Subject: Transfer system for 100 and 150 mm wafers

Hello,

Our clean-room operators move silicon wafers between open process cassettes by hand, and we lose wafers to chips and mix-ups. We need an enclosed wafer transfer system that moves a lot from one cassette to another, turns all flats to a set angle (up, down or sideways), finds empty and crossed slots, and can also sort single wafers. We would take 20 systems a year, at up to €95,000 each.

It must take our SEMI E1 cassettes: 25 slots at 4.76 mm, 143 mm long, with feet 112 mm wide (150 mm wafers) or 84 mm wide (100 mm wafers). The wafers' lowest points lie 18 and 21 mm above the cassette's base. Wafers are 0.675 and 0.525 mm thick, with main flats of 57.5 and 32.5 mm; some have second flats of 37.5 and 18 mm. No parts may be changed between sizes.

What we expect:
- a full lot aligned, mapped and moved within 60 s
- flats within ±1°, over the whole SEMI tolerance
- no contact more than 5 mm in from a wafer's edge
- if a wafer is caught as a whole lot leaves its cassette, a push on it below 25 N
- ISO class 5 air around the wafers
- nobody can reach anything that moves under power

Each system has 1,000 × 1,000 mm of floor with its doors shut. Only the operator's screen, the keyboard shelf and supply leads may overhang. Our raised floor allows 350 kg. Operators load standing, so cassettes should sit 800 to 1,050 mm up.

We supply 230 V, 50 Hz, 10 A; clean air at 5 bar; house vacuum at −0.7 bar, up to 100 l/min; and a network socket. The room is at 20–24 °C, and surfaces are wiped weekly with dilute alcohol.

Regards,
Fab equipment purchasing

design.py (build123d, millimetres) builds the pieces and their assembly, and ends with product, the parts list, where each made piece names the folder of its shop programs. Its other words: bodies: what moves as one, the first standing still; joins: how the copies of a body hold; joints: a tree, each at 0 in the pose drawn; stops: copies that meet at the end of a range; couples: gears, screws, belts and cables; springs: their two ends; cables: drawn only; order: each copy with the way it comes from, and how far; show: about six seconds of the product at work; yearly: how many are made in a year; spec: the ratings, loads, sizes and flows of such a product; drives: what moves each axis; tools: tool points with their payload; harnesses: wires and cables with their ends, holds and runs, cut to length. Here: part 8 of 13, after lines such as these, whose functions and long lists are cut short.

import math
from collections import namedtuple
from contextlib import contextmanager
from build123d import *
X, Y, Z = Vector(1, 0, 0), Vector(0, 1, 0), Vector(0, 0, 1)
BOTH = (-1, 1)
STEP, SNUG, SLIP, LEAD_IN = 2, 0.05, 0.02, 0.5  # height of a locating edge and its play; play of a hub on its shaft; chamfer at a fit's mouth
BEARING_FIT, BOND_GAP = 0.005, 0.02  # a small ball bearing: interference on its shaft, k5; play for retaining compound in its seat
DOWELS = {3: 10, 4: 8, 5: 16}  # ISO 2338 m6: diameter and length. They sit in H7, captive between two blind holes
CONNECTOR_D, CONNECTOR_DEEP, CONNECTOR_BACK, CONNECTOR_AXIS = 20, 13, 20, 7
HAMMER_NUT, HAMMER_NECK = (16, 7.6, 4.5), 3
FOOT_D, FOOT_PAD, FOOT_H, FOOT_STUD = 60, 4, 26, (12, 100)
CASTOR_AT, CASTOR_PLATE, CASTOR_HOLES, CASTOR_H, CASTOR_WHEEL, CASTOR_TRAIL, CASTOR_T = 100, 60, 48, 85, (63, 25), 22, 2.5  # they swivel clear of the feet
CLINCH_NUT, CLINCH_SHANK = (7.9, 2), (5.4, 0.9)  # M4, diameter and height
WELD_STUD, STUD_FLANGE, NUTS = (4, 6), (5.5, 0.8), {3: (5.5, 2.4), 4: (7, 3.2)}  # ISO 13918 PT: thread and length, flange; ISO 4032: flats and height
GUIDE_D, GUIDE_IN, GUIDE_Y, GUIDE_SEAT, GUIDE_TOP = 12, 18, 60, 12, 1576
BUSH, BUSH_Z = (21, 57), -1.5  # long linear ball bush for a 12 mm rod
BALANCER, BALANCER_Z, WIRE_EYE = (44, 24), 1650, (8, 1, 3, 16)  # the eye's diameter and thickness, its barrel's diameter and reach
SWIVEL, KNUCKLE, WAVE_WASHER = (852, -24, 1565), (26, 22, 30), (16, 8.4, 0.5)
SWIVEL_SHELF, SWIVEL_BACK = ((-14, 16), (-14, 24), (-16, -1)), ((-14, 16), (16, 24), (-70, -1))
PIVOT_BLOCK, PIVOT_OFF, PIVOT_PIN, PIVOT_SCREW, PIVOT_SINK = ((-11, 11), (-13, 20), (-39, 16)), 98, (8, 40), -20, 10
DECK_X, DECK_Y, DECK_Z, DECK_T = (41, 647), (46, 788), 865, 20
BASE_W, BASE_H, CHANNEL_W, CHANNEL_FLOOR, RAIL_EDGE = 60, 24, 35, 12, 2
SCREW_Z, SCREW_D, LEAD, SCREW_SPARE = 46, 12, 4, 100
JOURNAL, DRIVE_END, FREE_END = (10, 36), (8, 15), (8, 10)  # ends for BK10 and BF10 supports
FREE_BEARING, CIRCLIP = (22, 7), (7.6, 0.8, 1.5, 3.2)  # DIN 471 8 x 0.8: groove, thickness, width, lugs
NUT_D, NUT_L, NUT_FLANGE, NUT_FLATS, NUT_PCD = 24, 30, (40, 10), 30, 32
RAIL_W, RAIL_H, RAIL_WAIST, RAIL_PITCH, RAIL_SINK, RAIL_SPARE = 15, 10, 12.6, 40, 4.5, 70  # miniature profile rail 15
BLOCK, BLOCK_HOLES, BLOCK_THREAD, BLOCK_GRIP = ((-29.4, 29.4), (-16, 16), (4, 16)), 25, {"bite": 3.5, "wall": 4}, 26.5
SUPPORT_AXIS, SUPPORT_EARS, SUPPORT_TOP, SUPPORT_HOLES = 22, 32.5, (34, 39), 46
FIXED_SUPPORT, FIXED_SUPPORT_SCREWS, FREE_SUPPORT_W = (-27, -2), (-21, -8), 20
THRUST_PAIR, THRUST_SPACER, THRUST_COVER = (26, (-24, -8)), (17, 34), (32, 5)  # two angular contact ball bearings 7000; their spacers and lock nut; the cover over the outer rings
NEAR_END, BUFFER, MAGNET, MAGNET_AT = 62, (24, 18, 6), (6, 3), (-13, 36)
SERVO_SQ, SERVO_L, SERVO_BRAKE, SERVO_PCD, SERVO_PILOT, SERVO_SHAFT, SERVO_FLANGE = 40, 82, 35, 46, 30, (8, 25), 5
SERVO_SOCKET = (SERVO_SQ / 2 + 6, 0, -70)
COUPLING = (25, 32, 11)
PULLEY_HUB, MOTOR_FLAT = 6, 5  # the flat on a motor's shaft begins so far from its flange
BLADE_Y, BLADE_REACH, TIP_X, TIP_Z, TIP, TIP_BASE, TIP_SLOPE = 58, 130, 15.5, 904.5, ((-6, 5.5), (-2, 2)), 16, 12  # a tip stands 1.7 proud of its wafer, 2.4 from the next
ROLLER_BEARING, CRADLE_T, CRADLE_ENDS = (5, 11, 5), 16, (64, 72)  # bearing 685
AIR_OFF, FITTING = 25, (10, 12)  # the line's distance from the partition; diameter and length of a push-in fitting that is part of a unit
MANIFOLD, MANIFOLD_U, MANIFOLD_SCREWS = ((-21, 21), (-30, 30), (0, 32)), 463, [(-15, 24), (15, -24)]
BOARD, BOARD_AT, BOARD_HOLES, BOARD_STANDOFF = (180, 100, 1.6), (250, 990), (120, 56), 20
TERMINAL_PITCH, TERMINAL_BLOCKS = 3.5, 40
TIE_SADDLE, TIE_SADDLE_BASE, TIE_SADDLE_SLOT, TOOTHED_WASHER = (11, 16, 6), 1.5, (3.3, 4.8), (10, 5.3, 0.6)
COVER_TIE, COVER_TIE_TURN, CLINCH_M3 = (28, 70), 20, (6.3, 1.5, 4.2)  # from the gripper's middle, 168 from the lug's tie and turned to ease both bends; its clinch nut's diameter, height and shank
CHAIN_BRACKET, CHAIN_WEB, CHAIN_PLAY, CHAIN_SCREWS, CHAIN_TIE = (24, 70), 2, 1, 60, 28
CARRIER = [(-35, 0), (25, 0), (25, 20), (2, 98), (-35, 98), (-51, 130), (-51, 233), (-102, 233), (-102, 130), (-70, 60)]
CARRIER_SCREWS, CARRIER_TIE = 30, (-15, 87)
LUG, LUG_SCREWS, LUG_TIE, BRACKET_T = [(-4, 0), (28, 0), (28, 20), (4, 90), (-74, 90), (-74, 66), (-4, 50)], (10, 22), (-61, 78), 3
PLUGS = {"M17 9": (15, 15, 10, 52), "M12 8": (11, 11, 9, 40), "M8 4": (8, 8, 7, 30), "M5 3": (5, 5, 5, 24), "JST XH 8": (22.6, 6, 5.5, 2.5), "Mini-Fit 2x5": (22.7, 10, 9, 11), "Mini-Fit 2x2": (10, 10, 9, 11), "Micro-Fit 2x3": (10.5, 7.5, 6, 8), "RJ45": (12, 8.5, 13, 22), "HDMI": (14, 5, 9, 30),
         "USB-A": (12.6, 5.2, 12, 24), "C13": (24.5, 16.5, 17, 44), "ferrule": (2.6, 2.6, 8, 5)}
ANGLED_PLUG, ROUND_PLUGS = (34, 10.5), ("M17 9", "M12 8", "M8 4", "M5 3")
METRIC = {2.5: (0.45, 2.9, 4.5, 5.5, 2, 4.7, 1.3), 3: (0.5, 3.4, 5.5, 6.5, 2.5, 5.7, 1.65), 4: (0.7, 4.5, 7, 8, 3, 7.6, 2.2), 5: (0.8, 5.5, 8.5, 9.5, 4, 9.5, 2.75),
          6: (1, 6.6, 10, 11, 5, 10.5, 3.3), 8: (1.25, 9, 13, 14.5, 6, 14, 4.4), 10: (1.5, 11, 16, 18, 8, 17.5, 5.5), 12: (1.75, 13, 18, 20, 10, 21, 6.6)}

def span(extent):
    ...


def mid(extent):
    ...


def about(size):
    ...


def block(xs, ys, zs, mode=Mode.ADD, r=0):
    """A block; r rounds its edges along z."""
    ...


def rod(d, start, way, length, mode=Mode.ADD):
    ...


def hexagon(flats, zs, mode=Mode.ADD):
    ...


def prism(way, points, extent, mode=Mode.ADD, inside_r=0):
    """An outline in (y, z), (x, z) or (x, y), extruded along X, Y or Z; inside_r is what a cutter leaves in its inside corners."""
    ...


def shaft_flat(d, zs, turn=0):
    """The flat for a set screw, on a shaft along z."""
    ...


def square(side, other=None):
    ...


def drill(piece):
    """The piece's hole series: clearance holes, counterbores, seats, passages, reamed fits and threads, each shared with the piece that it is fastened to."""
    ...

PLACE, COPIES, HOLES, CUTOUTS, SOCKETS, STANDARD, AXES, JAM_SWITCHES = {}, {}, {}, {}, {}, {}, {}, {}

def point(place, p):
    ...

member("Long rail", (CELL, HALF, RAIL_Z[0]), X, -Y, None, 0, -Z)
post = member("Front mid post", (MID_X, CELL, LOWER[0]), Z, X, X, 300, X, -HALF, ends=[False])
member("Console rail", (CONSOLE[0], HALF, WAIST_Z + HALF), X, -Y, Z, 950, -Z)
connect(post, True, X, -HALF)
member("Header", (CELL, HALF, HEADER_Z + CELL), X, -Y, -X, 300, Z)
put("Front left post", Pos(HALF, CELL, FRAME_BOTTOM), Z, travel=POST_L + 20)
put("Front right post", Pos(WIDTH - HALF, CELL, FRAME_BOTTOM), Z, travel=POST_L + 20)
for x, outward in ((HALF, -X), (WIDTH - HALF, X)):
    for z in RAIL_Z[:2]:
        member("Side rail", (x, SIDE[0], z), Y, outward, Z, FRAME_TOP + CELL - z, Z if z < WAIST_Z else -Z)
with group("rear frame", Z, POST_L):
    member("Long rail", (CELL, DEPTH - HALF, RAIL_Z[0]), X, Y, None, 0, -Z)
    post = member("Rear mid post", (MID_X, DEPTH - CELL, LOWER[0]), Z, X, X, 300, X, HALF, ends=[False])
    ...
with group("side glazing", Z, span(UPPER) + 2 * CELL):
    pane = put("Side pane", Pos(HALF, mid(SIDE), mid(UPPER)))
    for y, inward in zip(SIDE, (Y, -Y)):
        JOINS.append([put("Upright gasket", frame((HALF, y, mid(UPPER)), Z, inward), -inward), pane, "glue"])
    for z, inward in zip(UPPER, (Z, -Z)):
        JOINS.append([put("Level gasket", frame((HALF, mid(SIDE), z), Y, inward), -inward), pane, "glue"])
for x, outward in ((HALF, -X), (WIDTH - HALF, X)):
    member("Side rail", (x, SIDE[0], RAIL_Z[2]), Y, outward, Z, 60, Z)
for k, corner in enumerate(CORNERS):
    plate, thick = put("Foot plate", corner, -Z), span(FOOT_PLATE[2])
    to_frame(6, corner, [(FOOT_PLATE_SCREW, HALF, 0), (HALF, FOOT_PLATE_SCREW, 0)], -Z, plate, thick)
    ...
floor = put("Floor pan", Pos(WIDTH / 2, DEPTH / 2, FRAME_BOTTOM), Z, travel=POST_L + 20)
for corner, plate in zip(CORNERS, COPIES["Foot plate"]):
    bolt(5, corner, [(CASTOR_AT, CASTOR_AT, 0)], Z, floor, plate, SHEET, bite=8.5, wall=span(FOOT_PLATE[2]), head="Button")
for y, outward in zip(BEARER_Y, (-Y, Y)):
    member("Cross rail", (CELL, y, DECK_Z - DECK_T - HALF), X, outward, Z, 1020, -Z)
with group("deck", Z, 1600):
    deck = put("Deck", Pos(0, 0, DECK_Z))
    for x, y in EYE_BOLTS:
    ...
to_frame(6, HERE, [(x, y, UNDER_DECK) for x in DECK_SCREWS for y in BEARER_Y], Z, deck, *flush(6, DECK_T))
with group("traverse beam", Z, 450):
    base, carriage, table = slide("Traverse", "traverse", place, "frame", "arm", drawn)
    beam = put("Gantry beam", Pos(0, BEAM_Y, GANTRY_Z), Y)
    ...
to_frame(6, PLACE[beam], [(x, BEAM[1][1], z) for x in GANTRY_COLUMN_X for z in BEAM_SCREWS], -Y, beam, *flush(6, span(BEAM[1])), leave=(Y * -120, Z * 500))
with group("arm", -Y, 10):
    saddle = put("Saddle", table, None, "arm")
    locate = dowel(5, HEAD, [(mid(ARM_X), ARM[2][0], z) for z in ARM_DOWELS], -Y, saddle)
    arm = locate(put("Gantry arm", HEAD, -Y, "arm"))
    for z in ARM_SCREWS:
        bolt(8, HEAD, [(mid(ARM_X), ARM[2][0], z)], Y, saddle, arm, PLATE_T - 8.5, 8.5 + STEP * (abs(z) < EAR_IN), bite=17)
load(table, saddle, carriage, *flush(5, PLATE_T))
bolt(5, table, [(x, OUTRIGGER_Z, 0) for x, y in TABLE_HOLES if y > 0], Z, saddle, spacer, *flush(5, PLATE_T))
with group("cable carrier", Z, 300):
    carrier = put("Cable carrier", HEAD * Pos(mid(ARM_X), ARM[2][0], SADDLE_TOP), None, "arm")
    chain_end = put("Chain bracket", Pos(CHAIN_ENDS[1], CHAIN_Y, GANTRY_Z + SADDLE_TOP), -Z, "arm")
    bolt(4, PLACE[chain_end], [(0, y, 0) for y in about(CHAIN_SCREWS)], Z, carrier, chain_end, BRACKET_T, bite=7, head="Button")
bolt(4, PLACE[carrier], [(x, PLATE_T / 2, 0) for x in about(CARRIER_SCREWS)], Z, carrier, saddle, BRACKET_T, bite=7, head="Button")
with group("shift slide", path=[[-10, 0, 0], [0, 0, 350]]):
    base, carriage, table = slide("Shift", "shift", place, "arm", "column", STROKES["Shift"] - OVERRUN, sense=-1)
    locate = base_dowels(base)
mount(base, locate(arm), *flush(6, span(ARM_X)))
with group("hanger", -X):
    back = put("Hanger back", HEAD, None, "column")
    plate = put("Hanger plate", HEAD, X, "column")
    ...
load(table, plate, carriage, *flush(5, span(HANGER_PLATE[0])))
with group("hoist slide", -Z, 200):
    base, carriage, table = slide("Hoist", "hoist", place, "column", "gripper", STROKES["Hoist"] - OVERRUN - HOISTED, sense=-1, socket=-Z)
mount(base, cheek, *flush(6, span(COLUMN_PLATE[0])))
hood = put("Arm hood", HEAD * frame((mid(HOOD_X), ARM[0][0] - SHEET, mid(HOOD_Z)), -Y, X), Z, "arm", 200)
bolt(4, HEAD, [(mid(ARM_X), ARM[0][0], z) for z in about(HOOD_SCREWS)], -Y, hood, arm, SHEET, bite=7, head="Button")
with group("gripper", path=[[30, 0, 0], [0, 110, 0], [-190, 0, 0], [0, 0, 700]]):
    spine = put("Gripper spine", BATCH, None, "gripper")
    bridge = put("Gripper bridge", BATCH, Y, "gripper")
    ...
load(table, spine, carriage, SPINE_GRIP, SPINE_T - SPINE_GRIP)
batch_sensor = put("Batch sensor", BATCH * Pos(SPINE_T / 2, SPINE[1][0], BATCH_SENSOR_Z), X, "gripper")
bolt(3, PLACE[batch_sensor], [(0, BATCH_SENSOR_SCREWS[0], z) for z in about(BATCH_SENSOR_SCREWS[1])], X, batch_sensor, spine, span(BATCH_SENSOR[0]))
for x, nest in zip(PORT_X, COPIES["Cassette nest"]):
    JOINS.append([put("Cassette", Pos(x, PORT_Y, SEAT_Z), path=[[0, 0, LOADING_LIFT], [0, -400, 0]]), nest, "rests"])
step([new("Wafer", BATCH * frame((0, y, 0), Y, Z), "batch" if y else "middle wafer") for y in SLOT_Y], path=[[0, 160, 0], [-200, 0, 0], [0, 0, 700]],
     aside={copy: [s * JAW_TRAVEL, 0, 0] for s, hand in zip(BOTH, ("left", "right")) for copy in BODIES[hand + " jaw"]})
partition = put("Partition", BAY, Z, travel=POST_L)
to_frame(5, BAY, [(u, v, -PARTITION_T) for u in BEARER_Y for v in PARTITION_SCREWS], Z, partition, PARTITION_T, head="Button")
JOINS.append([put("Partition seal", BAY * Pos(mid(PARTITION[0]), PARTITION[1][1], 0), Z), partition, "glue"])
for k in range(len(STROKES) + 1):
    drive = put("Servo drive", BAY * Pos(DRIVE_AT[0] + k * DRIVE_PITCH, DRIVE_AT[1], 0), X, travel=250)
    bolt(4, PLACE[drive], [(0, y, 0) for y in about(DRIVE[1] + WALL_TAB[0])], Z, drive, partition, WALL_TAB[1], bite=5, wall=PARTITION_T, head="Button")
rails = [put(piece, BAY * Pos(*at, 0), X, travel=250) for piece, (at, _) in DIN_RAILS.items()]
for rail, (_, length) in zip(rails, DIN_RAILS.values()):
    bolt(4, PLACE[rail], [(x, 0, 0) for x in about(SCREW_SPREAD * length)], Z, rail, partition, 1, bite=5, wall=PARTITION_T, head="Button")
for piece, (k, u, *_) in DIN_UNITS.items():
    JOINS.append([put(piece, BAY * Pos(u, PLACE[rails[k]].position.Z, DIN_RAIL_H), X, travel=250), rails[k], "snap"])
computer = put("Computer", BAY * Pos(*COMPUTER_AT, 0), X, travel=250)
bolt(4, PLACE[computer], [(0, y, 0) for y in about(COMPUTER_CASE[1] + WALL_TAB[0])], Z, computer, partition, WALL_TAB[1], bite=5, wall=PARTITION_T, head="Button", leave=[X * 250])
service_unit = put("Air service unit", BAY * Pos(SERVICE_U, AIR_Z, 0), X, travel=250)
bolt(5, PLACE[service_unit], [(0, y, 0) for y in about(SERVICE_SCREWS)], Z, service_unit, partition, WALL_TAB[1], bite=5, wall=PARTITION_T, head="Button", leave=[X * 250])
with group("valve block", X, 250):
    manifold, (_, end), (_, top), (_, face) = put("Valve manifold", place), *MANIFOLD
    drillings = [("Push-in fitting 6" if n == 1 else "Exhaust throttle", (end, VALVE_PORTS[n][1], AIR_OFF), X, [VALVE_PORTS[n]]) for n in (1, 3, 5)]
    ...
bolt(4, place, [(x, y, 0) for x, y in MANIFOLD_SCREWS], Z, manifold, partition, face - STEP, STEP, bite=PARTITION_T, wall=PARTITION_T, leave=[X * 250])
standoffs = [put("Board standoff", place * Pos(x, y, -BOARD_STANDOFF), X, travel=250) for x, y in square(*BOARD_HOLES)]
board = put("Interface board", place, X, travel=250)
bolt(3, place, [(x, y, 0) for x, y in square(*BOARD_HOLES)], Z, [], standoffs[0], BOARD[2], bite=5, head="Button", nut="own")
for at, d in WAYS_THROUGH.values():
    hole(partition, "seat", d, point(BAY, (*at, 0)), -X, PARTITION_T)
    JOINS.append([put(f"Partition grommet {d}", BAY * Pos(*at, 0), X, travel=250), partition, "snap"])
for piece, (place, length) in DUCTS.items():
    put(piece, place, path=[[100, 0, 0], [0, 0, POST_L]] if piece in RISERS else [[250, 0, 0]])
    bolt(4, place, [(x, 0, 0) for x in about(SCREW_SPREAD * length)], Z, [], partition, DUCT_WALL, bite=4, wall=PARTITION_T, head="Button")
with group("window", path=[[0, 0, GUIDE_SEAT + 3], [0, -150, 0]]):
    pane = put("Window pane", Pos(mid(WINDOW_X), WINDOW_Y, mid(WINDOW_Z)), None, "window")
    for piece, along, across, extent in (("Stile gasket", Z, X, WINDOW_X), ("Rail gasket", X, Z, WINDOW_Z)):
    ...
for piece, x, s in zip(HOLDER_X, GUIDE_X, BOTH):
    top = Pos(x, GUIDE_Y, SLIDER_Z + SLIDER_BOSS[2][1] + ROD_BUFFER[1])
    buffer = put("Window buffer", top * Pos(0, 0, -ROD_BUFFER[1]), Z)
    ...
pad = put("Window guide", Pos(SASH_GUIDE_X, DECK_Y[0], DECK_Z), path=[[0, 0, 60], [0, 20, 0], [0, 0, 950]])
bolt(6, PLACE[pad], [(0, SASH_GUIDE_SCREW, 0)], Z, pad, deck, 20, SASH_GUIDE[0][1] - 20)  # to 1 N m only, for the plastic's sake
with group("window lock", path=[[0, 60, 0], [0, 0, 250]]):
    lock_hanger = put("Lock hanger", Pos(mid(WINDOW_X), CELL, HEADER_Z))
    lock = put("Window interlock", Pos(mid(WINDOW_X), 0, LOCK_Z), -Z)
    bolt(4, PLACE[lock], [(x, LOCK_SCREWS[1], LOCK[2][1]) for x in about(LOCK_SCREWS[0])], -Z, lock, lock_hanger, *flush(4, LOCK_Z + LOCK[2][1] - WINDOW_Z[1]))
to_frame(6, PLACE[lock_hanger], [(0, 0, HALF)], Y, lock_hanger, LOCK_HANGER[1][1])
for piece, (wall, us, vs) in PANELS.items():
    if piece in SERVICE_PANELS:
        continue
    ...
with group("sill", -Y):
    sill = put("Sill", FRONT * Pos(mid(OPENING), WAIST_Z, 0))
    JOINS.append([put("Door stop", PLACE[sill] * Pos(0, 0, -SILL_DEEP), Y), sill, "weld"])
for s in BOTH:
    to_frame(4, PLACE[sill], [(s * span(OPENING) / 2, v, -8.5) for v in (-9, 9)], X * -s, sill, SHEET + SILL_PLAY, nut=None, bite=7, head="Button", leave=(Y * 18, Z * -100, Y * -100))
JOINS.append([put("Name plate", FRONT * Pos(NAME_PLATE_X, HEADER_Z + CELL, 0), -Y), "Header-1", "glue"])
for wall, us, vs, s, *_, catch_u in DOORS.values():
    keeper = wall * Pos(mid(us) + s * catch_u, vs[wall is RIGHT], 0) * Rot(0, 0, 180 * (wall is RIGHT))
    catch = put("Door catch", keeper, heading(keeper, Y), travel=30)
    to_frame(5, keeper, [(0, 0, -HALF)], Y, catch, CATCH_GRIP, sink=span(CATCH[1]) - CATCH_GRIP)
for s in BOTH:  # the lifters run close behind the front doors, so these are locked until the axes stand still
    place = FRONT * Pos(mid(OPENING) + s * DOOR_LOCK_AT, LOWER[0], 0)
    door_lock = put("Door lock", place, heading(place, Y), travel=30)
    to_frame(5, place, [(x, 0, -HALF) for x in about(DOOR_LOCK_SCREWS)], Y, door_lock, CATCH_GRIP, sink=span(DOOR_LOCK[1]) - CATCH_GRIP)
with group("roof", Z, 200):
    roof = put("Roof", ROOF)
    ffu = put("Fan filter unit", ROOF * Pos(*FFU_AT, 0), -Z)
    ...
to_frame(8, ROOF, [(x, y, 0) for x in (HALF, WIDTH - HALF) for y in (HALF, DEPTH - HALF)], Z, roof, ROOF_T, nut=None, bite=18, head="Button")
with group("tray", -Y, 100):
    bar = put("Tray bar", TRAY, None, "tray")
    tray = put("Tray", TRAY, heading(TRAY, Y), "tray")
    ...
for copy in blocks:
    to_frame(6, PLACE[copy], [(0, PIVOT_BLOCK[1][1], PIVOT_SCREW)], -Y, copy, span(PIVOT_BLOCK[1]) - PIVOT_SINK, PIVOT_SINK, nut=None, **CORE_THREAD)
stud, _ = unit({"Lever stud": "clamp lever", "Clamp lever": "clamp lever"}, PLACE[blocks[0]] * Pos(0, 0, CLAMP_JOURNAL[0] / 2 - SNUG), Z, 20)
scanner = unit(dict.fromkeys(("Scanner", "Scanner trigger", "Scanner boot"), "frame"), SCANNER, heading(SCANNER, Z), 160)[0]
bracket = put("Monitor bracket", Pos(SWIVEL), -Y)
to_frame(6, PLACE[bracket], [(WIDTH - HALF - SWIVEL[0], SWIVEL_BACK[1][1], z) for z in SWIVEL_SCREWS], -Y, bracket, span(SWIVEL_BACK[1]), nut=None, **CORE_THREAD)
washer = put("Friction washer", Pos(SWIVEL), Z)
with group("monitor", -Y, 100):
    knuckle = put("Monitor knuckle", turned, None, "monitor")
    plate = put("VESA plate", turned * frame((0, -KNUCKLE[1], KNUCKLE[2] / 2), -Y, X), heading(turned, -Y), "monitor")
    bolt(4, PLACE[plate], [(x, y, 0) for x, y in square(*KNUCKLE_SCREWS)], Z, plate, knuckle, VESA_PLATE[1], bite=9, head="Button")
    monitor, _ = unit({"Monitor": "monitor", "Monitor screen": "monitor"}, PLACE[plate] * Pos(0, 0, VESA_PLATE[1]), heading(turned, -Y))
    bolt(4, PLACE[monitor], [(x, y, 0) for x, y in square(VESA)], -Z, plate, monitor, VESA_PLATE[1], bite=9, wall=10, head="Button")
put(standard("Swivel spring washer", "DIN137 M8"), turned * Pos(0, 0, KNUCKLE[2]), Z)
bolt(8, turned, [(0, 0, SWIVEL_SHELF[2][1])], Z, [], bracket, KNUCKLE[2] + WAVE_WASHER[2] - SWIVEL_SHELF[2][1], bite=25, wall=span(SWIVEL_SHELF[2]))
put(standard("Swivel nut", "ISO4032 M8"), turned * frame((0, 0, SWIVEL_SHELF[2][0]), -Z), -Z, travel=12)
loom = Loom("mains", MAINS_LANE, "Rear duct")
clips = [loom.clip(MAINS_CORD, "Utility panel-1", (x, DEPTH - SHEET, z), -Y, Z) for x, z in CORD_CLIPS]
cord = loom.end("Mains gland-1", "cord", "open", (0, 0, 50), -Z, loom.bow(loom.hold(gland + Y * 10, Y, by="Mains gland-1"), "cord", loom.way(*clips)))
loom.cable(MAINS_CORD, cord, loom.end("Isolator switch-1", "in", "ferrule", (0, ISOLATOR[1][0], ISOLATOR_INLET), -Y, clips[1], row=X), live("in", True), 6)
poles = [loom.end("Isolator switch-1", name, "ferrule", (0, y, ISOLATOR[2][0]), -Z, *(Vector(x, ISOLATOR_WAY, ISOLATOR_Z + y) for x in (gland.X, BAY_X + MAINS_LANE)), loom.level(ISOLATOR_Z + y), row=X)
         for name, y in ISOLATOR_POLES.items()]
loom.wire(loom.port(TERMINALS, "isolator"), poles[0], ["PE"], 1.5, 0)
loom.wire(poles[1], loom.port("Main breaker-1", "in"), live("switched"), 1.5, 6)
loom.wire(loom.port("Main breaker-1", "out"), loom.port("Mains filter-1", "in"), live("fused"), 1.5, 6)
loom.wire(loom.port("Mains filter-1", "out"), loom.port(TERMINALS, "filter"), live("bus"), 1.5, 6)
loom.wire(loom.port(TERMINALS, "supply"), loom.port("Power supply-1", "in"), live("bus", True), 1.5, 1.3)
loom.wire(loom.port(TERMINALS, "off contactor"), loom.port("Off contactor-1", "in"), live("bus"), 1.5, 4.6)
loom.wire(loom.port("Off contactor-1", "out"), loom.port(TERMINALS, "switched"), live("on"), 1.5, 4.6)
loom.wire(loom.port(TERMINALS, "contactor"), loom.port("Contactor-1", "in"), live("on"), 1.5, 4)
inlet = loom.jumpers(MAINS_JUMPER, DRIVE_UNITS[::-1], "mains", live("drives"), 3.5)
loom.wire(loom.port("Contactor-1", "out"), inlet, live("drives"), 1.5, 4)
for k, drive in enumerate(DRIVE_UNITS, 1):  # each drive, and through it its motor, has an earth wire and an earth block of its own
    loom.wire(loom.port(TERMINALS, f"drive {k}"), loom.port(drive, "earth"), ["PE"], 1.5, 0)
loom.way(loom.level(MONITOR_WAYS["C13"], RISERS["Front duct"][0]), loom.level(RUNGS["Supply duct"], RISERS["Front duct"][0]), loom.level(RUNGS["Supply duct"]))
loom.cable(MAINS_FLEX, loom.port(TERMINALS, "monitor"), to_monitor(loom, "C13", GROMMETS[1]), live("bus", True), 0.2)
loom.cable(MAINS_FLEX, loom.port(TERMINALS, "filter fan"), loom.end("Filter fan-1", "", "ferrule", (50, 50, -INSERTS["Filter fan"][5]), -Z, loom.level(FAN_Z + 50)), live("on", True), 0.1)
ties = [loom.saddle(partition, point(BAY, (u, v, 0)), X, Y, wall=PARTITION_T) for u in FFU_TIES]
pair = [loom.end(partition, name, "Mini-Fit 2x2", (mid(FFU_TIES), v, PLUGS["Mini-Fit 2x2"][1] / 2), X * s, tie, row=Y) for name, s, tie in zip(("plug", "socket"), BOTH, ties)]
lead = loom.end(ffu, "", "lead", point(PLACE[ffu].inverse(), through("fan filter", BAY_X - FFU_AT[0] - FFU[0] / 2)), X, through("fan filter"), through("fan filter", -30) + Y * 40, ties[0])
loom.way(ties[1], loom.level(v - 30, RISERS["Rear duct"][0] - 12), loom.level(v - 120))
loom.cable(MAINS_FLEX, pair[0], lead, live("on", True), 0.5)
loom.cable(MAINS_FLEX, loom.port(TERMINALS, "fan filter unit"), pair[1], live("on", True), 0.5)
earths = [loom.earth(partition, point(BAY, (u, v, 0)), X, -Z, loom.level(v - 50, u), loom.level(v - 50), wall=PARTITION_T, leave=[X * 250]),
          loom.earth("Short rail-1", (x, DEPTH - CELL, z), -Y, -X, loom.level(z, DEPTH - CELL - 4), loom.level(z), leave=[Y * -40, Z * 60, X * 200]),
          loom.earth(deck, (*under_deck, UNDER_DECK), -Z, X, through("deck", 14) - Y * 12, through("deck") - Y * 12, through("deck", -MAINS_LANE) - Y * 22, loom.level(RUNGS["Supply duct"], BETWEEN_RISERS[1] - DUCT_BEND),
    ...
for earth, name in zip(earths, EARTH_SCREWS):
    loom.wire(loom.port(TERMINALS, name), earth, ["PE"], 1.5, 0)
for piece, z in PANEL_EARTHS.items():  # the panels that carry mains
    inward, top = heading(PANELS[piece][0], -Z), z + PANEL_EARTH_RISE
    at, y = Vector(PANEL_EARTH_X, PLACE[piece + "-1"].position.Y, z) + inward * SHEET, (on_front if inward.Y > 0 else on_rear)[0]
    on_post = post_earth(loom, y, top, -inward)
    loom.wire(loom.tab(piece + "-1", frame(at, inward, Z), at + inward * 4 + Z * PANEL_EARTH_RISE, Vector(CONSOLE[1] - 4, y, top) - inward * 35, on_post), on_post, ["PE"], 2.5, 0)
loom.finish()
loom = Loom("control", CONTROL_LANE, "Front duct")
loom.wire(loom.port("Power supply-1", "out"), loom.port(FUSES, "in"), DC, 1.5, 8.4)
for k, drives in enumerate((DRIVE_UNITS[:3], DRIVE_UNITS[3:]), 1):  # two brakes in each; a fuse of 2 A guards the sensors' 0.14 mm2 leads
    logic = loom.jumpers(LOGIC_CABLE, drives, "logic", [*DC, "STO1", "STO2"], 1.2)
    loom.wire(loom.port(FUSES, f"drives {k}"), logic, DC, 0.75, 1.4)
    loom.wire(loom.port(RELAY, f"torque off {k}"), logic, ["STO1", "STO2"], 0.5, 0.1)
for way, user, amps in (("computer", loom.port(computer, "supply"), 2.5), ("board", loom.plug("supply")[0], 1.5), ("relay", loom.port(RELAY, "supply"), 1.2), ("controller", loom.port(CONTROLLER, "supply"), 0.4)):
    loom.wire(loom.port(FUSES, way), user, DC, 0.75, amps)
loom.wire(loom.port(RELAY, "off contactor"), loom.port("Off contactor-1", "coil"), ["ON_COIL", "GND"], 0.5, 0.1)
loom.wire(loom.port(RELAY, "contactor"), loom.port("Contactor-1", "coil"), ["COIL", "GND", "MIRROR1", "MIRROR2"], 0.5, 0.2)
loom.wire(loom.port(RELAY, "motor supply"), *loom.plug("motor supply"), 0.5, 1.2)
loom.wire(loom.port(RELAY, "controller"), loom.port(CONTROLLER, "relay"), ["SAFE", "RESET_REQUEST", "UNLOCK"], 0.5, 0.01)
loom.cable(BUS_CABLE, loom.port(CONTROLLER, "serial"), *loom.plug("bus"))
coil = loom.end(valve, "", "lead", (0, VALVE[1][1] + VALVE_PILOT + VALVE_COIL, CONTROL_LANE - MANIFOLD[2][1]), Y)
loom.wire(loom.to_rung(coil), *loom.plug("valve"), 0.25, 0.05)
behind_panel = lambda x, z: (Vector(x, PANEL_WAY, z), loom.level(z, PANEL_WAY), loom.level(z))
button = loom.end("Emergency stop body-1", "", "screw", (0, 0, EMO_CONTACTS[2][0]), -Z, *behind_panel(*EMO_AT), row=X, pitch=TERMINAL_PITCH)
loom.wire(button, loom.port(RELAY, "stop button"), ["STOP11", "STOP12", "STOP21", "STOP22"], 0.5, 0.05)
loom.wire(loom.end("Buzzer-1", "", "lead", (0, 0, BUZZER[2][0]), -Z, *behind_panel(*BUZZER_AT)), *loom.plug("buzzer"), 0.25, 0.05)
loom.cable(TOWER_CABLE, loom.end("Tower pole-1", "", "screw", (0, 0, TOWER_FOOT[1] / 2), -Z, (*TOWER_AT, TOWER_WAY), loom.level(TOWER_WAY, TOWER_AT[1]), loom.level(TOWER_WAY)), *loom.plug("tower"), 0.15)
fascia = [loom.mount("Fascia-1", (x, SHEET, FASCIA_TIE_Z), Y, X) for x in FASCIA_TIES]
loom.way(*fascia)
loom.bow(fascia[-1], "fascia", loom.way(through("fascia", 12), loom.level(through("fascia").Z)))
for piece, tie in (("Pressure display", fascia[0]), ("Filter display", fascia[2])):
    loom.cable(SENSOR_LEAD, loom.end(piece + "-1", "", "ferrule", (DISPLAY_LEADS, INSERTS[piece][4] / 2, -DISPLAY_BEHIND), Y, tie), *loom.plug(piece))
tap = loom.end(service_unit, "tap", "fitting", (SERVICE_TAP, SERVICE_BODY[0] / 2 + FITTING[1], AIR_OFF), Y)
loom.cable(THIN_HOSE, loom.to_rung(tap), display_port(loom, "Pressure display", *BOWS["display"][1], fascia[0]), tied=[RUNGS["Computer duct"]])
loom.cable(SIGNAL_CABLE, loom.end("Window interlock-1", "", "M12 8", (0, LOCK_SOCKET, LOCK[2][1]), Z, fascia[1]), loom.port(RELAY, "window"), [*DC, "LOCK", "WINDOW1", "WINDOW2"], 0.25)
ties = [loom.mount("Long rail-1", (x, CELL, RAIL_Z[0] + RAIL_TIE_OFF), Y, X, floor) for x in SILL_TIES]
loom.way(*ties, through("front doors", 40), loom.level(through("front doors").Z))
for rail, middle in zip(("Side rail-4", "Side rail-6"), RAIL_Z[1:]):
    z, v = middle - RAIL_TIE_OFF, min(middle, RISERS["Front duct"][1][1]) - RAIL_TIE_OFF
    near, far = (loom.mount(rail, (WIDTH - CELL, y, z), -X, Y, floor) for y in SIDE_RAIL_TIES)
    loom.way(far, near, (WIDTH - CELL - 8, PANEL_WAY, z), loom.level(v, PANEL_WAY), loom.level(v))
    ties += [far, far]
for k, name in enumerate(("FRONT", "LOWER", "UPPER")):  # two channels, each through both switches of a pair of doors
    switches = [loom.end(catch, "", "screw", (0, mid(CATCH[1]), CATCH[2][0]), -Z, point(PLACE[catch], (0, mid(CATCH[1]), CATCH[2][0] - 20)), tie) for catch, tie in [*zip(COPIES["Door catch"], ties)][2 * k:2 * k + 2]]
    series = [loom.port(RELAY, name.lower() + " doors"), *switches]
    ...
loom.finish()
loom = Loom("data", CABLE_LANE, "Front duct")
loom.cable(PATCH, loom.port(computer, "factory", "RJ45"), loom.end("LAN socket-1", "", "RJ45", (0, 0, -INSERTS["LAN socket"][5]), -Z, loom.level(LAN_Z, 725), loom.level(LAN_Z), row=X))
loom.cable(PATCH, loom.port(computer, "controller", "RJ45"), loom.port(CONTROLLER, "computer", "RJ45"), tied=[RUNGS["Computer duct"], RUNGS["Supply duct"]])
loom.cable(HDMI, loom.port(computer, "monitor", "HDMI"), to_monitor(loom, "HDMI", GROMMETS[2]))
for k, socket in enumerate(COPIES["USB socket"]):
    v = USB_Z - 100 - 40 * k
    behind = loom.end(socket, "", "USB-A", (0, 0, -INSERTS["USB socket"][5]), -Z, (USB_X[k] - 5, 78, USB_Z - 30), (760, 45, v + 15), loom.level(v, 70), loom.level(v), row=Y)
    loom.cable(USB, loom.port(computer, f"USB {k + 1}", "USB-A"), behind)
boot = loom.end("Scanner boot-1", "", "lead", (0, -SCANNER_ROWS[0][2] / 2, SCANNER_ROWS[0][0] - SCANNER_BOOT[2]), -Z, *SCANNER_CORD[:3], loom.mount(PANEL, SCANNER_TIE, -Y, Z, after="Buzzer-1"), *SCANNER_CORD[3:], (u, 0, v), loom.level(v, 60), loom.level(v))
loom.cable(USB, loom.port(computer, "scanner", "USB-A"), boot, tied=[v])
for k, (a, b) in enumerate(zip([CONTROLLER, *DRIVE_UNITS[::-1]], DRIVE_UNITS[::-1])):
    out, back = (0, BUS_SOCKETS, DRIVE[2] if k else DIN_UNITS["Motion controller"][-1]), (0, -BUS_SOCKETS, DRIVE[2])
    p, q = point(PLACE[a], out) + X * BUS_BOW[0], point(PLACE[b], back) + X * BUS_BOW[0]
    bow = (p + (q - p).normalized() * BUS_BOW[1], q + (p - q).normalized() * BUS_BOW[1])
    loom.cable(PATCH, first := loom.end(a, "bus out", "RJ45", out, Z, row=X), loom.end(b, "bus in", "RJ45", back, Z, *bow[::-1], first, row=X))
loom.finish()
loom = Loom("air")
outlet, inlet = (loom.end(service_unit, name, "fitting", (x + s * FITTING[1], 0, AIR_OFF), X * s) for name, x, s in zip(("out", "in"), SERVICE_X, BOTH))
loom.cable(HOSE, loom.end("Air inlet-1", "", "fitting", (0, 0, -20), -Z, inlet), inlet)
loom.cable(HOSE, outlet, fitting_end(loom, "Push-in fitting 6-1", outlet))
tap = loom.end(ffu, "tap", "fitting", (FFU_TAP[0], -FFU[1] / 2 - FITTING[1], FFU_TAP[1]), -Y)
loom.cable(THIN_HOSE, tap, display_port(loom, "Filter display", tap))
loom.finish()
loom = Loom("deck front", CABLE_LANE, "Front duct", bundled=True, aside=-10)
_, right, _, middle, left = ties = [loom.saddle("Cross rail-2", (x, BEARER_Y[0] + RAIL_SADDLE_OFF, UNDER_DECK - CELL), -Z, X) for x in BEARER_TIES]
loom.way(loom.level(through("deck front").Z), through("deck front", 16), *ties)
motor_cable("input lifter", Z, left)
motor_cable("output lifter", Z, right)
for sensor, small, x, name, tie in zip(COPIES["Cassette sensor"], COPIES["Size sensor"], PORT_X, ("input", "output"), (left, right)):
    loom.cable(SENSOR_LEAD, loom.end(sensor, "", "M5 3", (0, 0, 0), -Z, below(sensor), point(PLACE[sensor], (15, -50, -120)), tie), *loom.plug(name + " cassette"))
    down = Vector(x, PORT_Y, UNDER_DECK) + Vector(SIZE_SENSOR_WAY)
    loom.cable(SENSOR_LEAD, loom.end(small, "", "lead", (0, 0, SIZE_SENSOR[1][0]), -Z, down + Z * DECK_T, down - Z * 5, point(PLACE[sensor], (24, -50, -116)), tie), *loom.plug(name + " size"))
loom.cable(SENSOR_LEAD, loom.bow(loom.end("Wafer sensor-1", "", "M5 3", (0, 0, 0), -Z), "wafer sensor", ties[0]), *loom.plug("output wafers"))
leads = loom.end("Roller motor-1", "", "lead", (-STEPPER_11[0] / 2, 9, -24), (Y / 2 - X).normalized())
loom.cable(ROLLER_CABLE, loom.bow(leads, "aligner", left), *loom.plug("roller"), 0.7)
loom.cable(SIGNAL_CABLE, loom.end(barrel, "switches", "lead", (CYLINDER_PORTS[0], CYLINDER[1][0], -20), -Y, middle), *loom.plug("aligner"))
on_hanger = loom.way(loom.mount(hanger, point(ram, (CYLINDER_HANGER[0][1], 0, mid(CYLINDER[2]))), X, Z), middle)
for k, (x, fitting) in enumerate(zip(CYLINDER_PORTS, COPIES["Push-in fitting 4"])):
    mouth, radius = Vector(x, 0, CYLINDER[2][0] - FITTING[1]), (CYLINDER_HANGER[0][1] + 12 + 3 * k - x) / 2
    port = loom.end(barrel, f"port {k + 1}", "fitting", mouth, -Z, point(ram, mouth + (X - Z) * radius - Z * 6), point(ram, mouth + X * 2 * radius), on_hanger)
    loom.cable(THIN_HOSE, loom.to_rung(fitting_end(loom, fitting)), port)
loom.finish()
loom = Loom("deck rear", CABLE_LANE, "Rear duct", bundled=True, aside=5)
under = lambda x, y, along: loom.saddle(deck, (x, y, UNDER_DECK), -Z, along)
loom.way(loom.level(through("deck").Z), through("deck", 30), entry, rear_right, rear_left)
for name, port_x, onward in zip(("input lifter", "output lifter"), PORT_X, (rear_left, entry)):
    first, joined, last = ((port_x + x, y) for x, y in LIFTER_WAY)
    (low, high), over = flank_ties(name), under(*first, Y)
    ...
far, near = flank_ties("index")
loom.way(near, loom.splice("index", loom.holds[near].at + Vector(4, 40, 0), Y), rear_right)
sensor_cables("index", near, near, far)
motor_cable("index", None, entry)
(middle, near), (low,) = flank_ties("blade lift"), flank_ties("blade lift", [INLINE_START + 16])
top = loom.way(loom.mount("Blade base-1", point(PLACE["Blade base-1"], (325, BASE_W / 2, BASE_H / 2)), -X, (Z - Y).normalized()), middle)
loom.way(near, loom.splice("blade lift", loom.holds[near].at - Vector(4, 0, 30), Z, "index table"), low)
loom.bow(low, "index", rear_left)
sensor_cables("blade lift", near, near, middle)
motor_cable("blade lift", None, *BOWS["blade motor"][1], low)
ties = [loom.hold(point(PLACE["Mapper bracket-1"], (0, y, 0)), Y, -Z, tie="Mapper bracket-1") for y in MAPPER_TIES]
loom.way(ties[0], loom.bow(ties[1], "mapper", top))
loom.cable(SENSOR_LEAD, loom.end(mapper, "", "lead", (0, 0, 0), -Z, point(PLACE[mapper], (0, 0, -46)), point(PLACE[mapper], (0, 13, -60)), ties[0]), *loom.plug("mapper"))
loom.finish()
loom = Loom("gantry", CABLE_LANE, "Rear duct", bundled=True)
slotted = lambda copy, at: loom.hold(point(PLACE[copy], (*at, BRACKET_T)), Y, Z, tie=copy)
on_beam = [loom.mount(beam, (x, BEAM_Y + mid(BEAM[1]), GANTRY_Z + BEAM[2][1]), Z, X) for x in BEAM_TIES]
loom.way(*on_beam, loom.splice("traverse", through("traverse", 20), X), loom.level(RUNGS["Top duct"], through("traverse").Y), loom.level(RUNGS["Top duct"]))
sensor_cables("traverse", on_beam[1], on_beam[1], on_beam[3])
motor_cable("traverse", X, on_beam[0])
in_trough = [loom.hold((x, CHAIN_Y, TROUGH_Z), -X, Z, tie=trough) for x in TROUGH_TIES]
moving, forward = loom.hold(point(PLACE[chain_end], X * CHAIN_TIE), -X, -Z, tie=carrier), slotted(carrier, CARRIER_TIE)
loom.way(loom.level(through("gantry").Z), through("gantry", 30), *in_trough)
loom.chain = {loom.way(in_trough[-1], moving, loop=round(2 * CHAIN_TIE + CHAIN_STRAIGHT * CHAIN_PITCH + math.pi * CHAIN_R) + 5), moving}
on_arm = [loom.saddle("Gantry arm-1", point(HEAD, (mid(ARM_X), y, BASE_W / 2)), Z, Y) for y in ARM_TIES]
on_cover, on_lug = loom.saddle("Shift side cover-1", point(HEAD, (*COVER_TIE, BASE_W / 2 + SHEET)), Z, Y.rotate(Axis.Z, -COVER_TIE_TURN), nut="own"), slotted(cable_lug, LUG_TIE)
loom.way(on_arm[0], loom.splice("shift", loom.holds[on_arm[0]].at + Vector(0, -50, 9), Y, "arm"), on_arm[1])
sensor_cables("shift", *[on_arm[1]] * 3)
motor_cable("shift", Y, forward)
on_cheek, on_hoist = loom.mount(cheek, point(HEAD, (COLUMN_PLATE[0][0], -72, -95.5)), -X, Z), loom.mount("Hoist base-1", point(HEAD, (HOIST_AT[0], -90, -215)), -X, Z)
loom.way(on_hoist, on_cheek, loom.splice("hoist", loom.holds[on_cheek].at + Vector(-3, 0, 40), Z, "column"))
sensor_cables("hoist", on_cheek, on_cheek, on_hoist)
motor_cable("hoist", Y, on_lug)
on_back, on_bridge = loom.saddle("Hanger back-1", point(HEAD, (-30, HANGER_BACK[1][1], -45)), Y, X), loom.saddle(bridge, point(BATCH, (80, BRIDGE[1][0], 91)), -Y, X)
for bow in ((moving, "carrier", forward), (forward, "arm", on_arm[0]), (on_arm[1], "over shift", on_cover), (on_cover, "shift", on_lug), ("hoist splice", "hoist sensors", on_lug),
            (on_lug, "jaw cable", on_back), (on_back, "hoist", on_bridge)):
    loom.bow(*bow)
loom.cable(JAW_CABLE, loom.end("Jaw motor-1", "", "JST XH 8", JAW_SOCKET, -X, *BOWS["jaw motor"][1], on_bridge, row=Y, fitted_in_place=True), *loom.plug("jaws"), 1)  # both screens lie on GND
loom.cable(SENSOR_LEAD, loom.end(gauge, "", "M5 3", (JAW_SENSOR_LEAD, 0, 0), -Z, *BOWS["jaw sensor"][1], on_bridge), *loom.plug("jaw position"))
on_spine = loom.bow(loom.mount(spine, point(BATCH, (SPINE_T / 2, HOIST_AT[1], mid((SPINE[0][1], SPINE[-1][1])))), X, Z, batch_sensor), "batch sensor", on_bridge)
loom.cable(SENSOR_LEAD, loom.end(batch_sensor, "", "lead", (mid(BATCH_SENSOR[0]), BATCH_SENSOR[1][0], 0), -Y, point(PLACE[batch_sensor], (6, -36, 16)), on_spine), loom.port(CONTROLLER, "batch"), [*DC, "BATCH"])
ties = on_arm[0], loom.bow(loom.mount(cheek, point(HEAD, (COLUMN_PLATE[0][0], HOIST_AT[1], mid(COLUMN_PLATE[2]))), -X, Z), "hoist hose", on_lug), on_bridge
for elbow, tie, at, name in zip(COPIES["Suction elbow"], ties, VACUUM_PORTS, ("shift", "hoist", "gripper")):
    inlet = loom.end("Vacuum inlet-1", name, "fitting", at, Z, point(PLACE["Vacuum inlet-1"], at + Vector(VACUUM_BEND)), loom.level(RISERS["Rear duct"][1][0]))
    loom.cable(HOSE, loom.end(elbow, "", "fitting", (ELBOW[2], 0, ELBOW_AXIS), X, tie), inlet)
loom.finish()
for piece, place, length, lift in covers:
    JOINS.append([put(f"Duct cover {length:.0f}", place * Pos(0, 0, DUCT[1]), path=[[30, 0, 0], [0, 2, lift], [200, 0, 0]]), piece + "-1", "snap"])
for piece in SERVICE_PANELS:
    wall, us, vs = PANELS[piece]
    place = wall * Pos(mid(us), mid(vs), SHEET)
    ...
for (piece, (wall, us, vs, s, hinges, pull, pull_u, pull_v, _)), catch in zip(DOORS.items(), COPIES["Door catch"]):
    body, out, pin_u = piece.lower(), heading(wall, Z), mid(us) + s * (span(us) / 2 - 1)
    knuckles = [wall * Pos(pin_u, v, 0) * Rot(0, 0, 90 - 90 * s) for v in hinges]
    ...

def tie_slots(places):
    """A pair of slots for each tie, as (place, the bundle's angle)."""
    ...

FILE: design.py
def make_cable_carrier():
    with BuildPart() as p:
        prism(Z, CARRIER, (0, BRACKET_T))
        fillet(p.edges().filter_by(Axis.Z), 3)
        tie_slots([(CARRIER_TIE, 90), (point(PLACE[carrier].inverse() * PLACE[chain_end], X * CHAIN_TIE), 0)])
        drill("Cable carrier")
    return p.part


def make_cable_lug():
    with BuildPart() as p:
        prism(Z, LUG, (0, BRACKET_T))
        fillet(p.edges().filter_by(Axis.Z), 3)
        tie_slots([(LUG_TIE, 90)])
        drill("Cable lug")
    return p.part


# ======== Electrical bay

def make_valve_manifold():
    with BuildPart() as p:
        block(*MANIFOLD)
        drill("Valve manifold")
    return p.part


def make_interface_board():
    with BuildPart() as p:
        block(about(BOARD[0]), about(BOARD[1]), (0, BOARD[2]))
        with GridLocations(*BOARD_HOLES, 2, 2):
            Hole(1.6)
    return p.part


# ======== Bought parts

SUNK = (Align.CENTER, Align.CENTER, Align.MAX)


def sockets(piece):
    """The mouths of a unit's sockets and terminals, and its push-in fittings."""
    for place, kind, count in SOCKETS.get(piece, {}).values():
        with Locations(place):
            if kind == "fitting":
                Cylinder(FITTING[0] / 2, FITTING[1] + 1, align=SUNK)
                Hole(count / 2, FITTING[1])
                continue
            wide, high, deep, _ = PLUGS[kind]
            if kind in ROUND_PLUGS:
                Cylinder(wide / 2, deep, align=SUNK, mode=Mode.SUBTRACT)
            else:
                with GridLocations(TERMINAL_PITCH, 0, count if kind == "ferrule" else 1, 1):
                    Box(wide, high, deep, align=SUNK, mode=Mode.SUBTRACT)
            if kind != "ferrule":  # the contacts' carrier
                Box(wide / 2, high / 5, deep, align=SUNK)


def sunk_grid(at, size, deep, across=(0, 1), up=(0, 1), out=Z):
    """Rectangles, or circles of one size, sunk in the face that looks toward out. across, up: pitch and count."""
    with BuildSketch(Plane(at, x_dir=Z if out.X else X, z_dir=out), mode=Mode.PRIVATE) as outline:
        with GridLocations(across[0], up[0], across[1], up[1]):
            Rectangle(*size) if isinstance(size, tuple) else Circle(size / 2)
    extrude(outline.sketch, deep, dir=-out, mode=Mode.SUBTRACT)


def impeller(d, floor, out, high, blades):
    """A fan's throat, with its hub and blades."""
    rod(d, floor, out, high, Mode.SUBTRACT)
    rod(0.36 * d, floor, out, high - 4)
    with BuildSketch(Plane(Vector(floor) + out * 4, z_dir=out), mode=Mode.PRIVATE) as vanes:
        with PolarLocations(0.29 * d, blades):
            Rectangle(0.36 * d, 2, rotation=25)
    extrude(vanes.sketch, high - 10, dir=out)


def screw_shape(bought):
    norm, size = bought.split(" M")
    d, length = map(float, size.split("x"))
    _, _, cap, _, key, button, dome = METRIC[d]
    with BuildPart() as p:
        rod(d, (0, 0, 0), -Z, length)
        if norm == "ISO4762":
            rod(cap, (0, 0, 0), Z, d)
            hexagon(key, (0.45 * d, d), Mode.SUBTRACT)
        elif norm == "ISO7380":
            with BuildSketch(Plane.XZ):
                with BuildLine():
                    sides = Polyline((0.22 * button, dome), (0, dome), (0, 0), (button / 2, 0), (button / 2, 0.2 * dome))
                    ThreePointArc(sides @ 1, (0.38 * button, 0.68 * dome), sides @ 0)
                make_face()
            revolve()
            hexagon(0.62 * d, (0.35 * dome, dome), Mode.SUBTRACT)
        else:
            hexagon(d / 2, (-d / 2, 0), Mode.SUBTRACT)
    return p.part


def ring(outer, bore, zs):
    with BuildPart() as p:
        rod(outer, (0, 0, zs[0]), Z, span(zs))
        if bore:
            rod(bore, (0, 0, zs[0]), Z, span(zs), Mode.SUBTRACT)
    return p.part


def hex_nut(d, flats, zs):
    with BuildPart() as p:
        hexagon(flats, zs)
        rod(d, (0, 0, zs[0]), Z, span(zs), Mode.SUBTRACT)
    return p.part


def make_foot_lock_nut():
    return hex_nut(12, 18, (0, 6))


def make_swivel_nut():
    return hex_nut(8, 13, (0, 6.8))


def small_nut(d):
    return hex_nut(d, NUTS[d][0], (0, NUTS[d][1]))


def make_weld_stud():
    with BuildPart() as p:
        for d, high in (STUD_FLANGE, WELD_STUD):
            rod(d, (0, 0, 0), Z, high)
    return p.part


def make_toothed_washer():
    return ring(*TOOTHED_WASHER[:2], (0, TOOTHED_WASHER[2]))


def make_air_inlet_nut():
    return hex_nut(14, 17, (-4, 0))


def make_mains_gland_nut():
    return hex_nut(20, 26, (-5, 0))


def make_emergency_stop_nut():
    return ring(29, 22, (-6, 0))


def make_sensor_magnet():
    return ring(MAGNET[0], 0, (0, MAGNET[1]))


def make_tip_pin():
    with BuildPart() as p:
        add(ring(2, 1.2, (0, span(TIP[1]))))
        block((0, 1), about(0.2), (0, span(TIP[1])), Mode.SUBTRACT)
    return p.part


def dowel_pin(d, length=None):
    with BuildPart() as p:
        rod(d, (0, 0, 0), Z, length or DOWELS[d])
        chamfer(p.edges().filter_by(GeomType.CIRCLE), d / 10)
    return p.part


def make_swivel_spring_washer():
    return ring(*WAVE_WASHER[:2], (0, WAVE_WASHER[2]))


def make_wire_eye():
    outer, thick, barrel, reach = WIRE_EYE
    with BuildPart() as p:
        rod(outer, (0, 0, 0), Z, thick)
        block((0, outer + 1), about(barrel - 1), (0, thick))
        rod(barrel, (outer, 0, barrel / 2 - 0.1), X, reach - outer)
        Hole(2.15)
    return p.part


def make_screw_circlip():
    groove, thick, wide, lug = CIRCLIP
    with BuildPart() as p:
        with BuildSketch():
            with Locations((0, 0.2 * wide)):
                Circle(groove / 2 + 0.8 * wide)
            Rectangle(2 * lug, groove, align=(Align.CENTER, Align.MAX))
            Circle(groove / 2 + lug, mode=Mode.INTERSECT)
            Circle(groove / 2, mode=Mode.SUBTRACT)
            Rectangle(wide, groove, align=(Align.CENTER, Align.MAX), mode=Mode.SUBTRACT)
            with Locations([(s * 2, -5.4) for s in BOTH]):
                Circle(0.6, mode=Mode.SUBTRACT)
        extrude(amount=thick)
    return p.part


def make_pivot_pin():
    return dowel_pin(*PIVOT_PIN)


def make_friction_washer():
    return ring(24, 8.4, (SWIVEL_SHELF[2][1], 0))


def make_window_bush():
    return ring(BUSH[0], GUIDE_D + 0.04, about(BUSH[1]))


def make_window_rod():
    return ring(GUIDE_D, 0, (0, GUIDE_TOP - DECK_Z + GUIDE_SEAT))


def make_roller_bearing_outer():
    return ring(ROLLER_BEARING[1], 7.1, (0, ROLLER_BEARING[2]))


def make_roller_bearing_inner():
    return ring(7, ROLLER_BEARING[0], (0, ROLLER_BEARING[2]))


def make_clinch_nut():
    with BuildPart() as p:
        rod(CLINCH_NUT[0], (0, 0, 0), Z, CLINCH_NUT[1])
        rod(CLINCH_SHANK[0], (0, 0, 0), -Z, CLINCH_SHANK[1])
        Hole(2)
    return p.part


def make_clinch_nut_m3():
    with BuildPart() as p:
        rod(CLINCH_M3[0], (0, 0, 0), Z, CLINCH_M3[1])
        rod(CLINCH_M3[2], (0, 0, 0), -Z, CLINCH_SHANK[1])
        Hole(1.5)
    return p.part


def hammer_nut(d):
    long, wide, thick = HAMMER_NUT
    with BuildPart() as p:
        rod(long, (0, 0, 0), -Z, thick)
        block(about(long), about(wide), (-thick, 0), Mode.INTERSECT)
        block(about(wide), about(wide), (0, HAMMER_NECK), r=0.45 * wide)
        Hole(d / 2)
    return p.part


def make_hammer_nut_m5():
    return hammer_nut(5)


def make_hammer_nut_m6():
    return hammer_nut(6)


def make_profile_connector():
    with BuildPart() as p:
        rod(CONNECTOR_D, (0, 0, 0), -Z, CONNECTOR_DEEP)
        block((0, CONNECTOR_D), about(CONNECTOR_D), (-CONNECTOR_DEEP, 0), Mode.SUBTRACT)
        rod(METRIC[6][1], (0, 0, -CONNECTOR_AXIS), -X, CONNECTOR_D, Mode.SUBTRACT)
    return p.part


def make_levelling_foot():
    with BuildPart() as p:
        with BuildSketch(Plane.XZ):
            Polygon((0, FOOT_PAD), (FOOT_D / 2 - 3, FOOT_PAD), (FOOT_D / 2 - 3, FOOT_PAD + 4), (11, FOOT_H - 7), (0, FOOT_H - 7), align=None)
        revolve()
        hexagon(17, (FOOT_H - 7, FOOT_H))
        rod(FOOT_STUD[0], (0, 0, FOOT_H), Z, FOOT_STUD[1])
    return p.part


def make_foot_pad():
    return ring(FOOT_D, 0, (0, FOOT_PAD))


CASTOR_AXLE = (-CASTOR_TRAIL, CASTOR_WHEEL[0] / 2 - CASTOR_H)


def make_castor_fork():
    with BuildPart() as p:
        (x, z), inside = CASTOR_AXLE, CASTOR_WHEEL[1] + 1
        prism(Y, [(16, -12), (-20, -12), (x - 10, z - 8), (x + 8, z - 8)], about(inside + 2 * CASTOR_T))
        block(about(100), about(inside), (-CASTOR_H, -15), Mode.SUBTRACT)
        block(about(CASTOR_PLATE), about(CASTOR_PLATE), (-CASTOR_T, 0), r=5)
        rod(44, (0, 0, 0), -Z, 12)
        rod(8, (x, -inside / 2 - 5, z), Y, inside + 10)
        drill("Castor fork")
    return p.part


def make_castor_wheel():
    with BuildPart() as p:
        start = (CASTOR_AXLE[0], -CASTOR_WHEEL[1] / 2, CASTOR_AXLE[1])
        rod(CASTOR_WHEEL[0], start, Y, CASTOR_WHEEL[1])
        chamfer(p.edges().filter_by(GeomType.CIRCLE), 3)
        rod(8.1, start, Y, CASTOR_WHEEL[1], Mode.SUBTRACT)
    return p.part


def rail_section(play):
    w, n, h = RAIL_W / 2 + play, RAIL_WAIST / 2 + play, RAIL_H
    half = [(w, 0), (w, 0.45 * h), (n, 0.6 * h), (w, 0.8 * h), (w, h + play)]
    return half + [(-y, z) for y, z in half[::-1]]


def guide_rail(length):
    with BuildPart() as p:
        prism(X, rail_section(0), about(length))
        drill(f"Guide rail {length}")
    return p.part


def make_guide_block():
    with BuildPart() as p:
        (_, end), ys, zs = BLOCK
        block(about(2 * end - 15), ys, zs)
        block(about(2 * end - 3), about(span(ys) - 1), (zs[0], zs[1] - 0.5))  # ball return caps
        block(BLOCK[0], about(span(ys) - 4), (zs[0], zs[1] - 1.5))  # wipers
        prism(X, rail_section(0.05), BLOCK[0], Mode.SUBTRACT)
        drill("Guide block")
    return p.part


def ball_screw(thread):
    with BuildPart() as p:
        rod(SCREW_D, (0, 0, 0), Z, thread)
        rod(JOURNAL[0], (0, 0, 0), -Z, JOURNAL[1])
        rod(DRIVE_END[0], (0, 0, -JOURNAL[1]), -Z, DRIVE_END[1])
        rod(FREE_END[0] + BEARING_FIT, (0, 0, thread), Z, FREE_END[1])
        ends = p.edges().filter_by(GeomType.CIRCLE).sort_by(Axis.Z)
        chamfer([ends[0], ends[-1]], LEAD_IN)
        add(ring(SCREW_D, CIRCLIP[0], (thread + FREE_BEARING[1], thread + FREE_BEARING[1] + CIRCLIP[1] + 0.1)), mode=Mode.SUBTRACT)
        shaft_flat(DRIVE_END[0], (-JOURNAL[1] - DRIVE_END[1], -JOURNAL[1]))
    return p.part


def make_ball_nut():
    with BuildPart() as p:
        rod(NUT_FLANGE[0], (0, 0, 0), -Z, NUT_FLANGE[1])
        block(about(NUT_FLATS), about(NUT_FLANGE[0]), (-NUT_FLANGE[1], 0), Mode.INTERSECT)
        rod(NUT_D, (0, 0, 0), Z, NUT_L)
        for d, start, length in ((7, -1, 3.5), (4.5, 2.5, 2), (6.5, 4.5, 2), (4.5, 6.5, 1.5)):  # grease nipple
            rod(d, (0, NUT_FLANGE[0] / 2 + start, -NUT_FLANGE[1] / 2), Y, length)
        rod(2, (0, 0, -NUT_FLANGE[1] / 2), Y, NUT_FLANGE[0], Mode.SUBTRACT)
        Hole(SCREW_D / 2 + 0.05)
        drill("Ball nut")
    return p.part


def support(xs, bore):
    block(xs, about(BASE_W), (-SUPPORT_AXIS, SUPPORT_EARS - SUPPORT_AXIS))
    block(xs, about(SUPPORT_TOP[0]), (-SUPPORT_AXIS, SUPPORT_TOP[1] - SUPPORT_AXIS))
    rod(bore + 0.1, (-40, 0, 0), X, 80, Mode.SUBTRACT)


def make_fixed_support():
    with BuildPart() as p:
        (side, thick), (outer, xs) = THRUST_COVER, THRUST_PAIR
        block((FIXED_SUPPORT[0] - thick, FIXED_SUPPORT[0]), about(side), about(side))
        support(FIXED_SUPPORT, THRUST_SPACER[0])
        rod(outer + 2 * SNUG, (xs[0] - SNUG, 0, 0), X, span(xs) + 2 * SNUG, Mode.SUBTRACT)
        drill("Fixed support")
    return p.part


def make_fixed_support_rings():  # the ball bearings, spacers and lock nut in one piece
    with BuildPart() as p:
        (spacer, long), (outer, xs) = THRUST_SPACER, THRUST_PAIR
        rod(spacer, (0, 0, 0), -X, long)
        rod(outer, (xs[0], 0, 0), X, span(xs))
        rod(JOURNAL[0], (0, 0, 0), -X, long, Mode.SUBTRACT)
    return p.part


def make_free_support():
    with BuildPart() as p:
        support(about(FREE_SUPPORT_W), FREE_BEARING[0])
        drill("Free support")
    return p.part


def make_free_support_bearing():
    with BuildPart() as p:
        outer, wide = FREE_BEARING
        rod(outer, (-wide / 2, 0, 0), X, wide)
        rod(FREE_END[0], (-wide / 2, 0, 0), X, wide, Mode.SUBTRACT)
    return p.part


def make_coupling():
    with BuildPart() as p:
        d, length, hub = COUPLING
        rod(d, (0, 0, 0), Z, length)
        for k in range(3):
            add(ring(d, d - 7, (hub + 1 + 3 * k, hub + 2.5 + 3 * k)), mode=Mode.SUBTRACT)
        for zs in ((0, hub - 2), (length - hub + 2, length)):  # each hub's slit and clamp screw
            block((0, d), about(0.8), zs, Mode.SUBTRACT)
            rod(6, (8, 3, mid(zs)), Y, d, Mode.SUBTRACT)
            rod(3, (8, -3, mid(zs)), Y, 6)
            rod(5.5, (8, 3, mid(zs)), Y, 3)
        rod(DRIVE_END[0], (0, 0, 0), Z, length, Mode.SUBTRACT)
    return p.part


def servo_case(piece, length):
    with BuildPart() as p:
        block(about(SERVO_SQ), about(SERVO_SQ), (-length, 0), r=2)
        for x, y in square(SERVO_SQ):
            block((x - 8, x + 8), (y - 8, y + 8), (-length, -SERVO_FLANGE), Mode.SUBTRACT, r=4)
        rod(SERVO_PILOT, (0, 0, 0), Z, 2.5)
        rod(22, SERVO_SOCKET, -X, SERVO_SOCKET[0])
        sockets(piece)
        rod(SERVO_SHAFT[0] + 0.1, (0, 0, 2.5), -Z, 22.55, Mode.SUBTRACT)
        drill(piece)
    return p.part


def make_servo():
    return servo_case("Servo", SERVO_L)


def make_brake_servo():
    return servo_case("Brake servo", SERVO_L + SERVO_BRAKE)


def make_servo_shaft():
    d, length = SERVO_SHAFT
    with BuildPart() as p:
        add(ring(d, 0, (-20, length)))
        shaft_flat(d, (MOTOR_FLAT, length), -90)
    return p.part


def make_brake_servo_shaft():
    return make_servo_shaft()
